**Battery pack management controller: product brief**

**Who needs it and why**
- Builders of electric buses need one controller inside each traction battery pack. It reads the cell monitors, measures pack voltage, current, temperature and insulation, switches the contactors and reports over CAN.
- In service it is exchanged whole.

**Targets**
- 30,000 a year.
- At most 205 wide × 175 high × 35 mm deep off the bracket, without plugs.
- At most 400 g.
- Supply 24 V DC, working from 9 to 36 V. Four contactor coils of 0.25 A; 2 A in all at most.
- Pack voltage up to 750 V DC. At least 7 mm, through air and along surfaces, between the sense terminals and from them to any low-voltage or outside metal.
- A 75 N push or pull on any plug must not strain the solder joints.
- A wrong or upturned plug must not seat.
- Opening the unit needs a tool.

**Environment**
- Inside a sealed pack, -40 to 85 °C, with road vibration.
- IP20. Plastics to UL 94 V-0.

**What it must fit**
- A flat bracket with eight M5 threads, in two rectangles on one centre: 170 × 35 and 167 × 74 mm.
- One sense plug, entering square to the bracket: three sockets for 1.5 mm round pins, 11.4 mm apart. Its coded nose needs a mouth of 36.6 × 7.4 mm, and it latches at both ends.
- Four signal plugs, entering from below, parallel to the bracket: 8, 10, 12 and 4 ways in two rows, for 0.64 mm square pins on a 2.54 mm grid. Their shells will be tooled to suit the controller.

**Cost**
- At most €60 to make, of which €8 for everything except the populated board.

**The maker**
- A moulder and assembler of vehicle electronics.
- The tool room builds moulds with at most one side-moving core.
- One person at a bench does the final assembly.

---

## What the bracket and plugs already settle

Across the body, the closest M5 holes are 167 mm apart. An M5 washer has a 5 mm radius, so a 150 mm wide body leaves 83.5 - 75 - 5 = 3.5 mm between washer and wall. I take a body 150 × 150 mm, with flanges to 184 mm.

The sense plug pushes towards the bracket and the signal plugs push along it. Each may bring 75 N, in or out. That force must go from connector to board to housing without using the solder as a fastener.

Pack voltage and vehicle wiring belong at opposite edges. The sense pins sit near the top edge and the signal pins at the bottom, over 100 mm apart.

## Choices at the limits of depth, mass and cost

| Question | Option | Result |
|---|---|---|
| Face | Flat, high enough for the signal header | Its rim reaches 26.2 mm. With a 2.5 mm wall the face lies at 28.7, and 9 mm guards beside the sense header reach 37.7. Over 35: out |
| | Low face at 22 mm, hump over the signal header | Hump 30, guards 31 mm: **chosen** |
| Housing | Cast aluminium, 2 mm | Two faces 243 g, walls 58 g, flanges 17 g and bare board 58 g make 376 g; connectors, screws and components add about 40. It also needs insulating from 750 V: out |
| | Glass-filled flame-retardant plastic, 2.5 mm | About 350 g complete, and it insulates: **chosen** |
| Closure | Eight lid screws | 240,000 more screws to buy and drive a year: out on cost |
| | Bonded | Cannot be opened without damage: out |
| | Moulded latches | No extra piece, one press, a blade opens them: **chosen** |

The hump also gives 17.4 mm above the board behind the signal header, for tall capacitors. Elsewhere there is 9.4 mm, with 8.6 behind the label and 7.4 under the cover's stiffeners.

## Ten latches without a slide

An arm hangs from a hood on the cover and hooks under a barb on the base. A slot through the hood lets a blade of the mould form the hook's catching face, so the cover needs no side core.

The arm must spring 0.8 mm to pass the barb. It is about 1.3 mm thick at the root and 12.15 mm long from hood to hook, so the strain is 1.5 × 1.28 × 0.8 / 12.15² = 1.0%. Such grades break near 2%, so repeated opening is to be tested. An 8 mm arm would see 2.4%, too much for this resin. The arms therefore run almost to the back, and the middle one on each side passes through a window in the flange.

The hook rests on a 40° slope, still sprung by 0.2 mm, which draws the cover tight. A pull lifts the cover 0.15 mm, and then the hook meets a square ledge 0.4 mm wide. A 2 mm lapped rim with 0.25 mm play locates the halves, and both have a lead-in.

## Carrying plug forces past the solder

Both headers are screwed to the board from below before soldering, two screws each. The board sits on nine posts.

- **Sense header.** Two posts stand 9.4 mm from its screws, and a rib bears on the board 8 mm from its centre line. A 75 N pull gives 37.5 N a screw. With 4.1 mm of full thread in plastic, the shear is 37.5 / (π × 2.9 × 4.1) = 1 MPa.
- **Signal header.** Its force runs along the board. The post behind it has a close 3.2 mm board hole; the other eight have 3.6 mm. If this post took all 75 N at its top, 6 mm above the floor, the bending stress would be 450 N·mm / 26 mm³ = 17 MPa, under a third of the resin's strength at 85 °C, roughly 60 MPa.

## Keeping 750 V apart

The pins are 11.4 mm apart with 2.6 mm collars, which leaves 8.8 mm. Two fences in the header and a 2 × 10 mm slot in the board between neighbouring pins lengthen the surface path. The pin tips lie 3.5 mm below the mouth.

One open relay in the sense circuit would span only 3.3 mm. Series resistors limit the current there, but the brief asks for 7 mm, so three relays stand in series, in one row: 3 × 3.3 = 9.9 mm. That costs two more relays and their room on the board.

## Plugs that fit only one way

The four signal bays differ in width, and ribs on their floors differ in number or place. An upturned plug has its grooves on the wrong side. The sense header has three ribs on one long wall and four on the other.

## Pieces, materials and processes

At 30,000 a year moulds pay for themselves. Making the headers in-house serves the €8 aim, since they share the housing's resin.

| Piece | Material | Process | What it asks of the shape |
|---|---|---|---|
| Base | PBT-GF30 V0 | Injection moulding | Draft; parting at the flange top, level with the barbs' ledges |
| Cover | PBT-GF30 V0 | Injection moulding | Slots over hooks; connector notch open to the rim |
| Sense header | PBT-GF30 V0 | Injection moulding | Windows through the sole under the latch lugs |
| Signal header | PBT-GF30 V0 | Injection moulding, one slide | Bays and pin holes along one pull |
| Sense pin, 3 | Brass C260, tinned | Cold heading | One small collar |
| Signal pins, 17 short and 17 long | Brass C260, tinned | Stamping | Flat L, 0.64 mm strip |
| Circuit board | FR4, four layers | Etched, populated, coated | 140 × 140 × 1.6 mm |
| Label | Polyester film | Die cutting | Rounded corners |
| Board screw, 13 | Steel | Bought, 2.9 × 8 thread-forming | 2.5 mm pilot holes |

One screw size serves posts and headers, so the bench needs one driver.

## Order of assembly

1. Press the pins into the headers, the short signal row before the long one.
2. Set both headers on the board by their pegs, drive four screws from below, solder, test and coat.
3. Lay the board in the base and drive nine screws.
4. Press the cover on.
5. Stick the label on.

Steps 3 to 5 suit one person, all from the front; the force to close ten latches is to be measured.

## Check against the brief

| Target | Verdict |
|---|---|
| 205 × 175 × 35 mm | Met: 184 × 156 × 31 mm over flanges, latch hoods and guards |
| 400 g | Met by estimate: 155 cm³ of housing × 1.6 = 250 g, board 58 g, the rest about 40 g. Weigh the first units |
| Bracket | Met: eight 5.5 mm holes on both patterns, all reached from the front for exchange |
| Plugs | Met on pin sizes and spacing, and on the sense mouth, 36.6 × 7.4 mm. It has a lug at each end, whose fit to the plug's latches is to be checked |
| 9 to 36 V, 2 A | Pins: 2 / 0.41 mm² = 4.9 A/mm². Four coils draw 4 × 0.25 = 1 A of the 2. Circuit to be tested |
| 7 mm round sense terminals | Met by pins and housing: 8.8 mm between collars, over 10 mm to the nearest screw head. The bracket lies 6.9 mm behind the pin tails, but the closed plastic floor stands between, and the air path round it is over 30 mm. On the board, the three open relays span 9.9 mm. Solder pads must stay under 4.4 mm wide, and the spacing of the board's other copper is to be checked |
| 75 N on plugs | Thread and post stresses are low; the signal header's tipping, by a force about 7 mm above the board, is still to be worked out, and strain on the solder to be tested |
| Wrong plug | Met by ribs and bay widths |
| Tool to open | A straight pull meets square ledges, and a blade lifts the hooks. That a fingernail cannot is to be tested |
| -40 to 85 °C, vibration | To be tested |
| IP20 | No opening admits a 12.5 mm ball. Finger test on the open sense mouth still to do |
| UL 94 V-0 | The resin for housing and headers is a V-0 grade, but the base's lip is only about 0.9 mm thick, so the grade's listing must cover that; the label's film is still to be checked |
| €60 and €8 | Not costed: moulds, pieces and bench time must be added up before release. Latches, in-house headers, three moulds without slides and one screw size serve it |

**Weak spots**

The model draws the circuit board bare, so the components named here are choices for its parts list.
- Heat is the tightest point. At 85 °C, 36 V and 2 A I estimate that a reverse diode would reach 146 °C of 150. A margin of 4 K is too thin for an estimate inside a battery pack, so a MOSFET does its work: with 30 mΩ when hot it loses 2² × 0.03 = 0.12 W, where a diode that drops 0.4 V loses 0.8 W. With the diode's heat still counted, the electrolytic capacitors reach 122 °C and the Hall sensor's regulator 130. Grades for 125 and 140 °C would leave them 3 and 10 K, so the capacitors are rated for 135 °C and the regulator for 150, which leaves 13 and 20 K. Nearby chips need grades for 105 °C or more. All this needs measuring.
- The signal header's pegs have 0.1 mm play a side. Until they touch, friction must hold 75 N, which needs about 190 N of clamping a screw at a friction of 0.2. The screws' torque, and the clamping left after creep at 85 °C, must be worked out first; if it falls short, the pegs need a closer fit.
- The lapped rim stops debris, not water. The sealed pack must do that.

design.py (build123d, millimetres) builds the pieces and their assembly, and ends with product, the parts list, where each made piece names the folder of its shop programs. Its other words: joins: how the copies of a body hold; order: each copy with the way it comes from, and how far; stands: false if it is held, hung or bolted down; mounted: what a wall, door or bench holds; part_of: the larger machine; yearly: how many are made in a year; spec: the ratings, loads, sizes and flows of such a product; tools: tool points with their payload.

FILE: design.py
"""Battery pack management controller: a snap-closed box round one board, with a sense and a signal header."""
from itertools import accumulate
from math import radians, tan

from build123d import *


# Housing. In each piece x runs across, y up the face, and z from the back toward the face.
WIDTH, LENGTH, CORNER = 150, 150, 5
EDGE, CREASE = 1.2, 2
THICK, WALL, RIB, ROOT_R = 22, 2.5, 1.4, 0.7
DRAFT, FINE_DRAFT = 1, 0.6
SEAM, LIP, SKIRT, PLAY, LEAD = 15, 2, 1.1, 0.25, 0.4  # lapped rim with a lead-in on both halves
HEADER_PLAY = 0.6  # round the signal header, which the board places
WELL_D, WELL_DEEP = 6, 0.4  # gate wells, under the label and in the back

# Flanges: they sit on a flat bracket, with ISO 273 clearance holes for M5 screws (ISO 7089 washers, thread lock, 0.8 N m)
SPAN, FLANGE_Y, FLANGE_T = 184, 6.5, 3
FLANGE_ROOT, FLANGE_TIP, FLANGE_R = 104, 84, 5
MOUNT_D, MOUNT_INNER, MOUNT_OUTER = 5.5, (170, 35), (167, 74)
BRACE_PITCH, BRACE_L, BRACE_H = 55, 16.5, 9
MARK_D, MARK_DEEP = 5.5, 0.2
HOOK_WINDOW = (6, 16)

# Cover
HUMP_H, HUMP_FOOT, HUMP_TOP = 8, (121, 56), (107, 38.5)
LABEL_Y, LABEL, LABEL_R, LABEL_T = 12.5, (34, 21), 1.5, 0.1
SEAT, SEAT_DEEP = (36.5, 23.5), 0.8
GUARD_L, GUARD_GAP, GUARD_T, GUARD_H = 44, 11, 2.2, 9
TOE_PITCH, TOE_L, TOE_H = 21, 6, 8.5
STIFFENER_X, STIFFENER_Y, STIFFENER_H = 100, (-8, 36), 2

# Latches: a slotted hood on the cover carries an arm, whose hook springs 0.8 under a barb on the base
TOP_LATCH_X, SIDE_LATCH_Y = 46, (64.5, FLANGE_Y, -54.5)
LOW_LATCH_X = 63.5
HOOD_Z, HOOD_OUT, HOOD_ROOT, HOOD_TIP = 18.5, 3, 12.5, 10
SLOT_W, SLOT_IN, SLOT_OUT = 7.4, 0.1, 1.5
ARM_W, ARM_IN, ARM_END, ARM_DRAFT, HOOK_LEAD = 7.2, 0.2, 0.6, 1.5, 0.6
BARB_W, BARB_IN, BARB_OUT, BARB_LAND, BARB_RAMP = 6, 0.4, 1, 0.6, 2.4
# The hook rests sprung on a slope under the barb, which draws the cover tight; a pull lifts it onto the square ledge. It is drawn relaxed
CATCH_SLOPE, LEDGE, LIFT = 40, 0.4, 0.15

# Board and what carries it
BOARD, BOARD_T, BOARD_R, BOARD_Z = (140, 140), 1.6, 3, 8.5
POST_PITCH, POST_D, PILOT_D, PILOT_END, SCREW_HOLE = 130, 6.5, 2.5, 1.5, 3.6
DATUM, DATUM_HOLE = (0, -44), 3.2  # the post behind the signal header, whose close hole places the board
SENSE_POST_PITCH, SENSE_POST_Y = 68, 61  # two more posts take the pull on the sense plug
SCREW_D, SCREW_L, POINT_L, HEAD_D, HEAD_H = 2.9, 8, 2.3, 5.5, 2.4  # pan head, thread-forming for plastics
GRID_X, GRID_Y, GRID_H = (-45, 0, 45), (DATUM[1], -17, 16), 3
BEARER_Y = 49  # a rib that carries the board beside the sense header, where its underside has no copper
BOARD_TOP = BOARD_Z + BOARD_T

# Both headers: solder tails with their lead-in, pegs that enter the board ahead of them, and screw bosses
TAIL, TIP = 3.2, 0.6
PEG_D, PEG_L, PEG_HOLE, EAR_H = 2.3, 4, 2.5, 7

# Sense header: five ways with every second one empty, for a coded plug with 1.5 mm round sockets
SENSE_AT, SENSE_WAY, SENSE, SENSE_H, SENSE_WALL = (17, 57), 5.7, (39, 9.8), 17.5, 1.2
SENSE_FLOOR, SENSE_FLOOR_T, FENCE_H, BOSS_D, BOSS_H, FOOT = 7.5, 1.6, 4, 3.4, 3, 2.8
KEY, UPPER_KEYS, LOWER_KEYS = (2.2, 1.1), (-1.5, 0.5, 1.5), (-2, 0, 1, 2)
LUG_OUT, LUG_W, LUG_H, LUG_LAND = 1.9, 6.5, 2.5, 0.7
SENSE_PIN_D, SENSE_PIN_TOP = 1.5, 14
COLLAR_D, COLLAR_H, SENSE_HOLE, GRIP = 2.6, 0.8, 1.8, 0.015
SOLE, SOLE_T, SENSE_EAR_PITCH = (59, 12), 2.5, 51
CREEP_SLOT = (2, 10)  # through the board, between the pins
SENSE_PINS = [way * SENSE_WAY for way in (-2, 0, 2)]
SENSE_PEGS = [(way * SENSE_WAY, 0) for way in (-3, 3)]
SENSE_EARS = [(side * SENSE_EAR_PITCH / 2, 0) for side in (-1, 1)]
CREEP_SLOTS = [(SENSE_AT[0] + way * SENSE_WAY, SENSE_AT[1]) for way in (-1, 1)]

# Signal header: bays for supply, vehicle, sensors and cell monitors, for automotive plugs with 0.64 mm square sockets on a 2.54 mm grid
PITCH, PIN, COLUMNS = 2.54, 0.64, (4, 5, 6, 2)
BAY_SIDE, BAY_H, BAY_DEEP, SHROUD, BACK = 3, 10.5, 12, 1.8, 2.5
LATCH_WINDOW, LATCH_Y, CODE = (5, 3), 6.5, 1.2
CODES = ((0,), (-2.5, 2.5), (-4, 4), (-5,))  # ribs, from each bay's middle: they stop any other plug at the mouth
RIM_OUT, EAR, EAR_OUT, EAR_Y, SIGNAL_PEG_PITCH = 2, (12, 8), 5.5, 10, 60
ROW_Z, TAIL_Y, BLADE, SIGNAL_HOLE = 5, 17, 7, 1.2
COMB_Z, COMB_L, PIN_PLAY = 1, 6.3, 0.05
SHOULDER_W, SHOULDER_L = 1.7, 1
TOOTH_W, TOOTH_L, BITE = 1.1, 1.1, 0.2  # barbs on the shank
BAY_W = [n * PITCH + 2 * BAY_SIDE for n in COLUMNS]
SIGNAL_W, SIGNAL_L, SIGNAL_H = sum(BAY_W) + (len(COLUMNS) + 1) * SHROUD, BAY_DEEP + BACK, BAY_H + 2 * SHROUD
BAY_X = [end - (w + SIGNAL_W) / 2 for w, end in zip(BAY_W, accumulate(w + SHROUD for w in BAY_W))]
BAY_PINS = [[x + (k - (n - 1) / 2) * PITCH for k in range(n)] for x, n in zip(BAY_X, COLUMNS)]
PIN_X = sum(BAY_PINS, [])
SIGNAL_Y, RIM_Y = -LENGTH / 2, WALL + HEADER_PLAY
EARS = [(side * (SIGNAL_W / 2 + EAR_OUT), EAR_Y) for side in (-1, 1)]
SIGNAL_PEGS = [(side * SIGNAL_PEG_PITCH / 2, EAR_Y) for side in (-1, 1)]

POSTS = [DATUM] + [(i * POST_PITCH / 2, j * POST_PITCH / 2) for i in (-1, 1) for j in (-1, 0, 1)]
POSTS += [(SENSE_AT[0] + side * SENSE_POST_PITCH / 2, SENSE_POST_Y) for side in (-1, 1)]
EAR_HOLES = [(x, SIGNAL_Y + y) for x, y in EARS] + [(SENSE_AT[0] + x, SENSE_AT[1] + y) for x, y in SENSE_EARS]
PEG_HOLES = [(x, SIGNAL_Y + y) for x, y in SIGNAL_PEGS] + [(SENSE_AT[0] + x, SENSE_AT[1] + y) for x, y in SENSE_PEGS]
PLAIN_HOLES = (([DATUM], DATUM_HOLE), (POSTS[1:] + EAR_HOLES, SCREW_HOLE), (PEG_HOLES, PEG_HOLE))
LATCHES = [  # on the outline, with x pointing outward
    *[Location((side * WIDTH / 2, y), 90 - side * 90) for side in (-1, 1) for y in SIDE_LATCH_Y],
    *[Location((side * TOP_LATCH_X, LENGTH / 2), 90) for side in (-1, 1)],
    *[Location((side * LOW_LATCH_X, -LENGTH / 2), -90) for side in (-1, 1)],
]
FROM_X, FROM_Y = (Align.MIN, Align.CENTER), (Align.CENTER, Align.MIN)
UPRIGHT = (Align.CENTER, Align.CENTER, Align.MIN)


def level(z):
    return Plane.XY.offset(z)


def outline(z, inset=0):
    with BuildSketch(level(z)) as sketch:
        RectangleRounded(WIDTH - 2 * inset, LENGTH - 2 * inset, CORNER - inset)
    return sketch.sketch


def gusset(reach, height):
    """A drafted triangular rib that runs out along x from a wall at x = 0."""
    with BuildPart() as rib:
        with BuildSketch(), Locations((-1, 0)):
            Rectangle(reach + 1, RIB, align=FROM_X)
        with BuildSketch(level(height)), Locations((-1, 0)):
            Rectangle(0.8, 0.8 * RIB, align=FROM_X)
        loft(ruled=True)
    return rib.part


def latch_barb():
    root = (LEDGE - BARB_IN - BARB_OUT) * tan(radians(CATCH_SLOPE))
    with BuildPart() as barb:
        with BuildSketch(Plane.XZ), Locations((0, FLANGE_T)):
            Polygon((-BARB_IN, root), (BARB_OUT - LEDGE, 0), (BARB_OUT, 0), (BARB_OUT, BARB_LAND), (-BARB_IN, BARB_LAND + BARB_RAMP), align=None)
        extrude(amount=BARB_W / 2, both=True)
    return barb.part


def latch_arm():
    """The hood and the arm that hangs from it, before the slot is cut."""
    with BuildPart() as latch:
        with BuildSketch(level(HOOD_Z)) as hood:
            half = [(-1, HOOD_ROOT / 2), (1, HOOD_ROOT / 2), (HOOD_OUT, HOOD_TIP / 2)]
            Polygon(*[(x, -y) for x, y in half], *half[::-1], align=None)
            fillet([v for v in hood.vertices() if v.X > 0], CREASE)
        extrude(amount=SEAM - HOOD_Z, taper=ARM_DRAFT)
        with BuildSketch(level(HOOD_Z)), Locations((-ARM_IN, 0)):
            Rectangle(HOOD_OUT + ARM_IN, ARM_W, align=FROM_X)
        extrude(amount=ARM_END - HOOD_Z, taper=ARM_DRAFT)
        chamfer(latch.edges().group_by(Axis.Z)[0].sort_by(Axis.X)[0], HOOK_LEAD)
    return latch.part


def latch_slot():
    """The slot through a hood, which ends on the hook's catching face."""
    with BuildPart() as slot:
        with BuildSketch(level(FLANGE_T - LIFT)), Locations((-SLOT_IN, 0)):
            Rectangle(SLOT_IN + SLOT_OUT, SLOT_W, align=FROM_X)
        extrude(amount=THICK + HUMP_H, taper=-FINE_DRAFT)
    return slot.part


def header_notch(z, amount):
    """The signal header's way through the lower wall, from its closed end at z."""
    with BuildPart() as notch:
        with BuildSketch(level(z)), Locations((0, SIGNAL_Y)):
            Rectangle(SIGNAL_W + 2 * HEADER_PLAY, 3 * WALL)
        extrude(amount=amount, taper=-DRAFT)
    return notch.part


def cover_notch():
    return header_notch(BOARD_TOP + SIGNAL_H + HEADER_PLAY, -SIGNAL_H)


def cover_form(inset, edge):
    """Face and hump as a solid above the hoods, so far under the outer skin."""
    with BuildPart() as form:
        Box(2 * WIDTH, 2 * LENGTH, THICK - inset, align=UPRIGHT)
        for z, (wide, long) in ((THICK, HUMP_FOOT), (THICK + HUMP_H, HUMP_TOP)):
            with BuildSketch(level(z - inset)), Locations((0, -LENGTH / 2 - CORNER)):
                Rectangle(wide - inset, long + CORNER - inset / 4, align=FROM_Y)
        loft(ruled=True)
        fillet([e for e in form.edges() if abs(e.center().X) < WIDTH / 2 and -LENGTH / 2 < e.center().Y < 0], CREASE)
        extrude(outline(HOOD_Z, inset), THICK, taper=DRAFT, mode=Mode.INTERSECT)
        sides = form.faces().filter_by(lambda f: f.bounding_box().min.Z < HOOD_Z + PLAY)
        fillet([e for e in sides.edges() if e.bounding_box().min.Z > HOOD_Z + PLAY], edge)
    return form.part


def make_base():
    notch, brace, barb = header_notch(BOARD_TOP - HEADER_PLAY, SEAM), gusset(BRACE_L, BRACE_H), latch_barb()
    with BuildPart() as base:
        # Floor and flanges
        with BuildSketch(level(FLANGE_T)) as plan:
            with Locations((0, FLANGE_Y)):
                half = [(WIDTH / 2, -FLANGE_ROOT / 2), (SPAN / 2, -FLANGE_TIP / 2), (SPAN / 2, FLANGE_TIP / 2), (WIDTH / 2, FLANGE_ROOT / 2)]
                Polygon(*half, *[(-x, -y) for x, y in half], align=None)
            fillet([v for v in plan.vertices() if abs(v.X) > WIDTH / 2 + 1], FLANGE_R)
            RectangleRounded(WIDTH, LENGTH, CORNER)
        extrude(amount=-FLANGE_T, taper=DRAFT)
        fillet(base.edges().group_by(Axis.Z)[0], ROOT_R)
        # Wall with its lip, and posts for the board
        extrude(outline(FLANGE_T), SEAM - FLANGE_T, taper=DRAFT)
        extrude(outline(SEAM, SKIRT + PLAY), LIP)
        chamfer(base.edges().group_by(Axis.Z)[-1], LEAD)
        extrude(outline(WALL, WALL), THICK, taper=-DRAFT, mode=Mode.SUBTRACT)
        with BuildSketch(level(WALL)), Locations(*POSTS):
            Circle(POST_D / 2)
        extrude(amount=BOARD_Z - WALL, taper=DRAFT)
        fillet(base.faces().filter_by(Plane.XY).filter_by_position(Axis.Z, WALL, WALL).edges(), ROOT_R)
        # Ribs, pilot holes, gate well and the notch for the signal header
        with BuildSketch(level(WALL)):
            with Locations(*[(x, 0) for x in GRID_X]):
                Rectangle(RIB, LENGTH - WALL)
            with Locations(*[(0, y) for y in GRID_Y]):
                Rectangle(WIDTH - WALL, RIB)
            with GridLocations(POST_PITCH + 1.5 * POST_D, POST_PITCH / 2, 2, 3):
                Rectangle(POST_D, RIB)
        extrude(amount=GRID_H)
        with BuildSketch(level(WALL)), Locations((0, BEARER_Y)):
            Rectangle(WIDTH - WALL, RIB)
        extrude(amount=BOARD_Z - WALL, taper=DRAFT)
        with Locations(*[(x, y, BOARD_Z) for x, y in POSTS]):
            Hole(PILOT_D / 2, BOARD_Z - PILOT_END)
        Cylinder(WELL_D / 2, WELL_DEEP, align=UPRIGHT, mode=Mode.SUBTRACT)
        add(notch, mode=Mode.SUBTRACT)
        # Mounting holes, ejector marks, hook windows, gussets and barbs
        with Locations((0, FLANGE_Y, FLANGE_T)):
            for pitches in (MOUNT_INNER, MOUNT_OUTER):
                with GridLocations(*pitches, 2, 2):
                    Hole(MOUNT_D / 2)
            with GridLocations(MOUNT_INNER[0], 0, 2, 1):
                Hole(MARK_D / 2, MARK_DEEP)
            with PolarLocations(WIDTH / 2, 2):
                Box(*HOOK_WINDOW, FLANGE_T, align=(*FROM_X, Align.MAX), mode=Mode.SUBTRACT)
                with GridLocations(0, BRACE_PITCH, 1, 2):
                    add(brace)
        with Locations(*LATCHES):
            add(barb)
    return base.part


def make_cover():
    skin, room, notch = cover_form(0, EDGE), cover_form(WALL, ROOT_R), cover_notch()
    toe, arm, slot = gusset(TOE_L, TOE_H), latch_arm(), latch_slot()
    with BuildPart() as cover:
        add(skin)
        extrude(outline(HOOD_Z), SEAM - HOOD_Z, taper=DRAFT)
        # Hollow, rebate, stiffeners and the notch for the signal header
        add(room, mode=Mode.SUBTRACT)
        extrude(outline(HOOD_Z, WALL), SEAM - HOOD_Z, mode=Mode.SUBTRACT)
        extrude(outline(SEAM, SKIRT), LIP + PLAY, mode=Mode.SUBTRACT)
        with BuildSketch(level(THICK - WALL)):
            with Locations(*[(0, y) for y in STIFFENER_Y]):
                Rectangle(WIDTH - 1.5 * WALL, RIB)
            with Locations((0, STIFFENER_Y[0])), GridLocations(STIFFENER_X, 0, 2, 1):
                Rectangle(RIB, (LENGTH - 1.5 * WALL) / 2 - STIFFENER_Y[0], align=FROM_Y)
        extrude(amount=-STIFFENER_H)
        add(notch, mode=Mode.SUBTRACT)
        # Label seat, backed to keep the wall even
        with BuildSketch(level(THICK - WALL)), Locations((0, LABEL_Y)):
            RectangleRounded(SEAT[0] + 2 * WALL, SEAT[1] + 2 * WALL, 2 * CREASE)
        extrude(amount=-SEAT_DEEP, taper=45)
        with BuildSketch(level(THICK)), Locations((0, LABEL_Y)):
            RectangleRounded(*SEAT, CREASE)
        extrude(amount=-SEAT_DEEP, taper=DRAFT, mode=Mode.SUBTRACT)
        with Locations((0, LABEL_Y, THICK - SEAT_DEEP)):
            Hole(WELL_D / 2, WELL_DEEP)
        # Window for the sense header between two gusseted guards
        with BuildSketch(level(THICK)), Locations(SENSE_AT), GridLocations(0, GUARD_GAP + GUARD_T, 1, 2):
            Rectangle(GUARD_L, GUARD_T)
        extrude(amount=GUARD_H, taper=DRAFT)
        with Locations((*SENSE_AT, THICK)), PolarLocations(GUARD_GAP / 2 + GUARD_T, 2, 90), GridLocations(0, TOE_PITCH, 1, 3):
            add(toe)
        with BuildSketch(level(THICK)), Locations(SENSE_AT):
            Rectangle(GUARD_L, GUARD_GAP)
        extrude(amount=-WALL, mode=Mode.SUBTRACT)
        with Locations(*LATCHES):
            add(arm)
            add(slot, mode=Mode.SUBTRACT)
        # Lead-in round the skirt
        extrude(outline(SEAM, SKIRT - LEAD), LEAD, taper=45, mode=Mode.SUBTRACT)
    return cover.part


def lug_windows():
    """The way up through the sense header's sole to the lugs' catching faces."""
    with BuildPart() as windows:
        with BuildSketch(level(SENSE_H - LUG_H)), PolarLocations(SENSE[0] / 2, 2):
            Rectangle(LUG_OUT + PLAY, LUG_W + 2 * PLAY, align=FROM_X)
        extrude(amount=LUG_H - SENSE_H, taper=-FINE_DRAFT)
    return windows.part


def make_sense_header():
    mouth, windows = [size - 2 * SENSE_WALL for size in SENSE], lug_windows()
    with BuildPart() as header:
        with BuildSketch(level(SENSE_H - LUG_H)) as shroud:
            Rectangle(*SENSE)
        extrude(amount=LUG_H)
        extrude(shroud.sketch, LUG_H - SENSE_H, taper=-FINE_DRAFT)
        # Sole with two bosses that take the plug's force, screwed to the board from below before the pins are soldered
        with BuildSketch():
            RectangleRounded(*SOLE, CREASE)
        extrude(amount=SOLE_T, taper=DRAFT)
        with BuildSketch(), Locations(*SENSE_EARS):
            Circle(POST_D / 2)
        extrude(amount=EAR_H, taper=DRAFT)
        with Locations(*SENSE_EARS):
            Hole(PILOT_D / 2)
        add(windows, mode=Mode.SUBTRACT)
        # Latch lugs with their lead-in
        with BuildSketch(Plane.XZ), Locations((SENSE[0] / 2, SENSE_H - LUG_H)):
            Polygon((0, 0), (LUG_OUT, 0), (LUG_OUT, LUG_LAND), (LUG_LAND, LUG_H), (0, LUG_H), align=None)
        mirror(extrude(amount=LUG_W / 2, both=True), Plane.YZ)
        # Mouth with coding ribs, and creepage fences between the ways
        with BuildSketch(level(SENSE_H)):
            Rectangle(*mouth)
            with Locations(*[(way * SENSE_WAY, side * mouth[1] / 2) for side, ways in ((1, UPPER_KEYS), (-1, LOWER_KEYS)) for way in ways]):
                Rectangle(KEY[0], 2 * KEY[1], mode=Mode.SUBTRACT)
        extrude(amount=SENSE_FLOOR - SENSE_H, taper=FINE_DRAFT, mode=Mode.SUBTRACT)
        with BuildSketch(level(SENSE_FLOOR)), GridLocations(SENSE_WAY, 0, 4, 1):
            Rectangle(SENSE_WALL, SENSE[1] - SENSE_WALL)
        extrude(amount=FENCE_H, taper=FINE_DRAFT)
        # Cored foot with pin bosses and pegs
        with BuildSketch():
            Rectangle(*mouth)
            with Locations(*SENSE_PEGS):
                Rectangle(FOOT, FOOT, mode=Mode.SUBTRACT)
        extrude(amount=SENSE_FLOOR - SENSE_FLOOR_T, taper=FINE_DRAFT, mode=Mode.SUBTRACT)
        with Locations(*[(x, 0, SENSE_FLOOR - BOSS_H) for x in SENSE_PINS]):
            Cylinder(BOSS_D / 2, BOSS_H, align=UPRIGHT)
            Cylinder((SENSE_PIN_D - GRIP) / 2, BOSS_H, align=UPRIGHT, mode=Mode.SUBTRACT)
        with BuildSketch(), Locations(*SENSE_PEGS):
            Circle(PEG_D / 2)
        extrude(amount=-PEG_L)
        chamfer(header.edges().group_by(Axis.Z)[0], TIP / 2)
    return header.part


def sense_pin_profile():
    r, collar = SENSE_PIN_D / 2, COLLAR_D / 2
    return [(0, -TAIL), (r - TIP / 2, -TAIL), (r, TIP - TAIL), (r, SENSE_FLOOR), (collar, SENSE_FLOOR), (collar, SENSE_FLOOR + COLLAR_H),
            (r, SENSE_FLOOR + COLLAR_H), (r, SENSE_PIN_TOP - TIP), (r - TIP / 2, SENSE_PIN_TOP), (0, SENSE_PIN_TOP)]


def make_sense_pin():
    with BuildPart() as pin:
        with BuildSketch(Plane.XZ):
            Polygon(*sense_pin_profile(), align=None)
        revolve(axis=Axis.Z)
    return pin.part


def signal_bays():
    """The room for the plugs, each with its coding ribs, and the pins' holes behind it, which clear the blades and grip only the barbs."""
    with BuildPart() as bays:
        with BuildSketch(Plane.XZ):
            for x, wide, ribs in zip(BAY_X, BAY_W, CODES):
                with Locations((x, SHROUD)):
                    Rectangle(wide, BAY_H, align=FROM_Y)
                with Locations(*[(x + rib, SHROUD) for rib in ribs]):
                    Rectangle(CODE, 2 * CODE, mode=Mode.SUBTRACT)
        extrude(amount=-BAY_DEEP, taper=FINE_DRAFT)
        with BuildSketch(Plane.XZ.offset(-BAY_DEEP)), Locations(*[(x, ROW_Z + row * PITCH) for x in PIN_X for row in (0, 1)]):
            Rectangle(PIN + 2 * PIN_PLAY, TOOTH_W - BITE)
        extrude(amount=-BACK)
    return bays.part


def solder_room():
    """The room under the signal header's comb."""
    with BuildPart() as room:
        with BuildSketch(level(COMB_Z)), Locations((0, SIGNAL_L - PLAY)):
            Rectangle(SIGNAL_W + 2 * RIM_OUT, 2 * COMB_L, align=FROM_Y)
        extrude(amount=-COMB_Z, taper=-DRAFT)
    return room.part


def make_signal_header():
    bays, room = signal_bays(), solder_room()
    with BuildPart() as header:
        with BuildSketch():
            Rectangle(SIGNAL_W, SIGNAL_L, align=FROM_Y)
        extrude(amount=SIGNAL_H, taper=FINE_DRAFT)
        # Rim that covers the gap round the header from inside
        with BuildSketch() as rim, Locations((0, RIM_Y)):
            Rectangle(SIGNAL_W + 2 * RIM_OUT, RIB, align=FROM_Y)
        extrude(amount=SIGNAL_H + RIM_OUT, taper=FINE_DRAFT)
        extrude(rim.sketch, -RIM_OUT)
        # Ears that take the plugs' force, screwed to the board from below before the pins are soldered
        with BuildSketch(), Locations(*EARS):
            RectangleRounded(*EAR, ROOT_R)
        extrude(amount=SHROUD)
        with BuildSketch(), Locations(*EARS):
            Circle(POST_D / 2)
        extrude(amount=EAR_H, taper=DRAFT)
        with Locations(*EARS):
            Hole(PILOT_D / 2)
        # Comb that keeps the tails on their grid, and pegs
        with BuildSketch(level(COMB_Z)):
            with Locations((0, SIGNAL_L - PLAY)):
                Rectangle(SIGNAL_W - 2 * SHROUD, COMB_L + PLAY, align=FROM_Y)
            with Locations(*[(x, TAIL_Y - PIN / 2 - PIN_PLAY) for x in PIN_X]):
                Rectangle(PIN + 2 * PIN_PLAY, COMB_L, align=FROM_Y, mode=Mode.SUBTRACT)
            with Locations(*[(x, SIGNAL_L + COMB_L) for x in PIN_X]):
                RegularPolygon(PIN + PLAY, 4, mode=Mode.SUBTRACT)
        extrude(amount=RIB)
        add(room, mode=Mode.SUBTRACT)
        with BuildSketch(), Locations(*SIGNAL_PEGS):
            Circle(PEG_D / 2)
        extrude(amount=-PEG_L)
        chamfer(header.edges().group_by(Axis.Z)[0], TIP / 2)
        add(bays, mode=Mode.SUBTRACT)
        with Locations(*[(x, LATCH_Y, SIGNAL_H) for x in BAY_X]):
            Box(*LATCH_WINDOW, 3 * SHROUD, mode=Mode.SUBTRACT)
    return header.part


def signal_pin_outline(row):
    """Blade, barbed shank, shoulder and solder tail of a pin, as (y, z) in the header."""
    y, z, half = TAIL_Y + row * PITCH, ROW_Z + row * PITCH, PIN / 2
    nose, heel = BAY_DEEP - BLADE, SIGNAL_L + SHOULDER_L
    teeth = [(BAY_DEEP + k * TOOTH_L, v) for k in (1, 2) for v in (TOOTH_W / 2, half)]
    side = [(nose, half / 2), (nose + TIP, half), (BAY_DEEP, half), *teeth, (SIGNAL_L, half),
            (SIGNAL_L, SHOULDER_W / 2), (heel, SHOULDER_W / 2), (heel, half)]
    tail = [(y - half, z - half), (y - half, TIP - TAIL), (y - half / 2, -TAIL), (y + half / 2, -TAIL), (y + half, TIP - TAIL),
            (y + half, z), (y, z + half)]
    return [(u, z - v) for u, v in side] + tail + [(u, z + v) for u, v in side[::-1]]


def signal_pin(row):
    with BuildPart() as pin:
        with BuildSketch(Plane.YZ):
            Polygon(*signal_pin_outline(row), align=None)
        extrude(amount=PIN / 2, both=True)
        # Both tips are coined to four-sided points
        for plane, along in ((Plane.XY, BAY_DEEP - BLADE), (Plane.XZ, -TAIL)):
            with BuildSketch(plane), Locations((0, along)):
                Polygon((PIN / 4, 0), (PIN / 2, 0), (PIN / 2, TIP), align=None)
                mirror(about=Plane.YZ)
            extrude(amount=2 * SIGNAL_L, both=True, mode=Mode.SUBTRACT)
    return pin.part


def make_short_pin():
    return signal_pin(0)


def make_long_pin():
    return signal_pin(1)


def make_circuit_board():
    with BuildPart() as board:
        with BuildSketch():
            RectangleRounded(*BOARD, BOARD_R)
            for places, d in (*PLAIN_HOLES, ([(SENSE_AT[0] + x, SENSE_AT[1]) for x in SENSE_PINS], SENSE_HOLE),
                              ([(x, SIGNAL_Y + TAIL_Y + row * PITCH) for x in PIN_X for row in (0, 1)], SIGNAL_HOLE)):
                with Locations(*places):
                    Circle(d / 2, mode=Mode.SUBTRACT)
            with Locations(*CREEP_SLOTS):
                RectangleRounded(*CREEP_SLOT, ROOT_R, mode=Mode.SUBTRACT)
        extrude(amount=BOARD_T)
    return board.part


def make_board_screw():
    with BuildPart() as screw:
        Cylinder(HEAD_D / 2, HEAD_H, align=UPRIGHT)
        fillet(screw.edges().group_by(Axis.Z)[-1], HEAD_H / 2)
        with BuildSketch(Plane.XZ):
            Polygon((0, -SCREW_L), (TIP / 2, -SCREW_L), (SCREW_D / 2, POINT_L - SCREW_L), (SCREW_D / 2, 0), (0, 0), align=None)
        revolve(axis=Axis.Z)
    return screw.part


def make_label():
    with BuildPart() as label:
        with BuildSketch():
            RectangleRounded(*LABEL, LABEL_R)
        extrude(amount=LABEL_T)
    return label.part


def at(x=0, y=0, z=0):
    """From the housing's axes to the product's, which stands upright with its face to -y."""
    return Location((x, -z, y + LENGTH / 2 + HOOD_OUT), (90, 0, 0))


if __name__ == "__main__":
    sense_pin, short_pin, long_pin, screw = make_sense_pin(), make_short_pin(), make_long_pin(), make_board_screw()
    assembly = Compound(children=[
        at() * make_base(),  # Base-1
        at() * make_cover(),  # Cover-1
        at(z=BOARD_Z) * make_circuit_board(),  # Circuit board-1
        at(*SENSE_AT, BOARD_TOP) * make_sense_header(),  # Sense header-1
        *[at(SENSE_AT[0] + x, SENSE_AT[1], BOARD_TOP) * sense_pin for x in SENSE_PINS],  # Sense pin
        at(0, SIGNAL_Y, BOARD_TOP) * make_signal_header(),  # Signal header-1
        *[at(x, SIGNAL_Y, BOARD_TOP) * short_pin for x in PIN_X],  # Short pin
        *[at(x, SIGNAL_Y, BOARD_TOP) * long_pin for x in PIN_X],  # Long pin
        *[at(x, y, BOARD_TOP) * screw for x, y in POSTS],  # Board screw
        *[at(x, y, BOARD_Z) * Rot(X=180) * screw for x, y in EAR_HOLES],  # Board screw
        at(0, LABEL_Y, THICK - SEAT_DEEP) * make_label(),  # Label-1
    ])


def copies(name, count):
    return [f"{name}-{k + 1}" for k in range(count)]


RESIN, FRONT, REAR, UP, DOWN = "PBT-GF30 V0", [0, -1, 0], [0, 1, 0], [0, 0, 1], [0, 0, -1]
screws = copies("Board screw", len(POSTS + EAR_HOLES))
sense_pins, short_pins, long_pins = copies("Sense pin", len(SENSE_PINS)), copies("Short pin", len(PIN_X)), copies("Long pin", len(PIN_X))
product = {
    "name": "Battery pack management controller",
    "yearly": 30000,
    "pieces": {
        "Base": {"folder": "base", "material": RESIN, "finish": "black plastic"},
        "Cover": {"folder": "cover", "material": RESIN, "finish": "black plastic"},
        "Circuit board": {"folder": "board", "material": "FR4", "finish": "green"},
        "Sense header": {"folder": "sense_header", "material": RESIN, "finish": "black plastic"},
        "Sense pin": {"folder": "sense_pin", "material": "brass C260", "finish": "tin"},
        "Signal header": {"folder": "signal_header", "material": RESIN, "finish": "black plastic"},
        "Short pin": {"folder": "short_pin", "material": "brass C260", "finish": "tin"},
        "Long pin": {"folder": "long_pin", "material": "brass C260", "finish": "tin"},
        "Board screw": {"bought": f"TAPPING {SCREW_D}x{SCREW_L}"},
        "Label": {"folder": "label", "material": "polyester film", "finish": "white plastic"},
    },
    "joins": [
        ["Cover-1", "Base-1", "snap"],
        ["Label-1", "Cover-1", "glue"],  # its own adhesive
        *[[pin, "Sense header-1", "press"] for pin in sense_pins],  # the grip is a rolled knurl, drawn plain
        *[[pin, "Signal header-1", "press"] for pin in short_pins + long_pins],  # barbed
        *[[pin, "Circuit board-1", "solder"] for pin in sense_pins + short_pins + long_pins],
    ],
    "order": [
        {"group": "sense header", "steps": [{"put": ["Sense header-1"]}, {"put": sense_pins, "from": FRONT, "travel": 25}]},
        {"group": "signal header", "steps": [{"put": ["Signal header-1"]},
                                             {"put": short_pins, "from": UP, "travel": 15},
                                             {"put": long_pins, "from": UP, "travel": 15}]},
        {"group": "board", "steps": [{"put": ["Circuit board-1"]},
                                     {"put": ["@sense header"], "from": FRONT, "travel": 20},
                                     {"put": ["@signal header"], "from": FRONT, "travel": 20},
                                     {"put": screws[len(POSTS):], "from": REAR, "travel": 20}]},
        # The board is varnished here, once its headers are soldered, and not as a bare piece
        {"put": ["Base-1"]},
        {"put": ["@board"], "from": FRONT, "travel": 25},
        {"put": screws[:len(POSTS)], "from": FRONT, "travel": 20},
        {"put": ["Cover-1"], "from": FRONT, "travel": 35},
        {"put": ["Label-1"], "from": FRONT, "travel": 15},
    ],
    "stands": False,
    "mounted": ["Base-1"],
    "part_of": "battery pack",
    "spec": {  # the supply's ratings, for 9 to 36 V; the sense input also takes 750 V DC at under 1 mA
        "volts": 24, "amps": 2, "ka": 0.3, "watts": 26, "watts_lost": 2, "cooling": "AN", "ip": 20, "grams": 350,
        "size": [SPAN, THICK + GUARD_H, LENGTH + 2 * HOOD_OUT],
        "mates": [*[["Base-1", f"holes {across} x {along}"] for across, along in (MOUNT_INNER, MOUNT_OUTER)],
                  ["Sense header-1", "coded 3-pin sense plug"], ["Signal header-1", "automotive 0.64 mm plugs"]],
        "swap": {"pull": FRONT, "grip": "Cover-1", "live": False, "tools": True},
        "loads": [{"on": header, "newtons": 75, "way": way}  # a plug pushed home, or pulled by its cable
                  for header, ways in (("Sense header-1", (REAR, FRONT)), ("Signal header-1", (UP, DOWN))) for way in ways],
    },
}
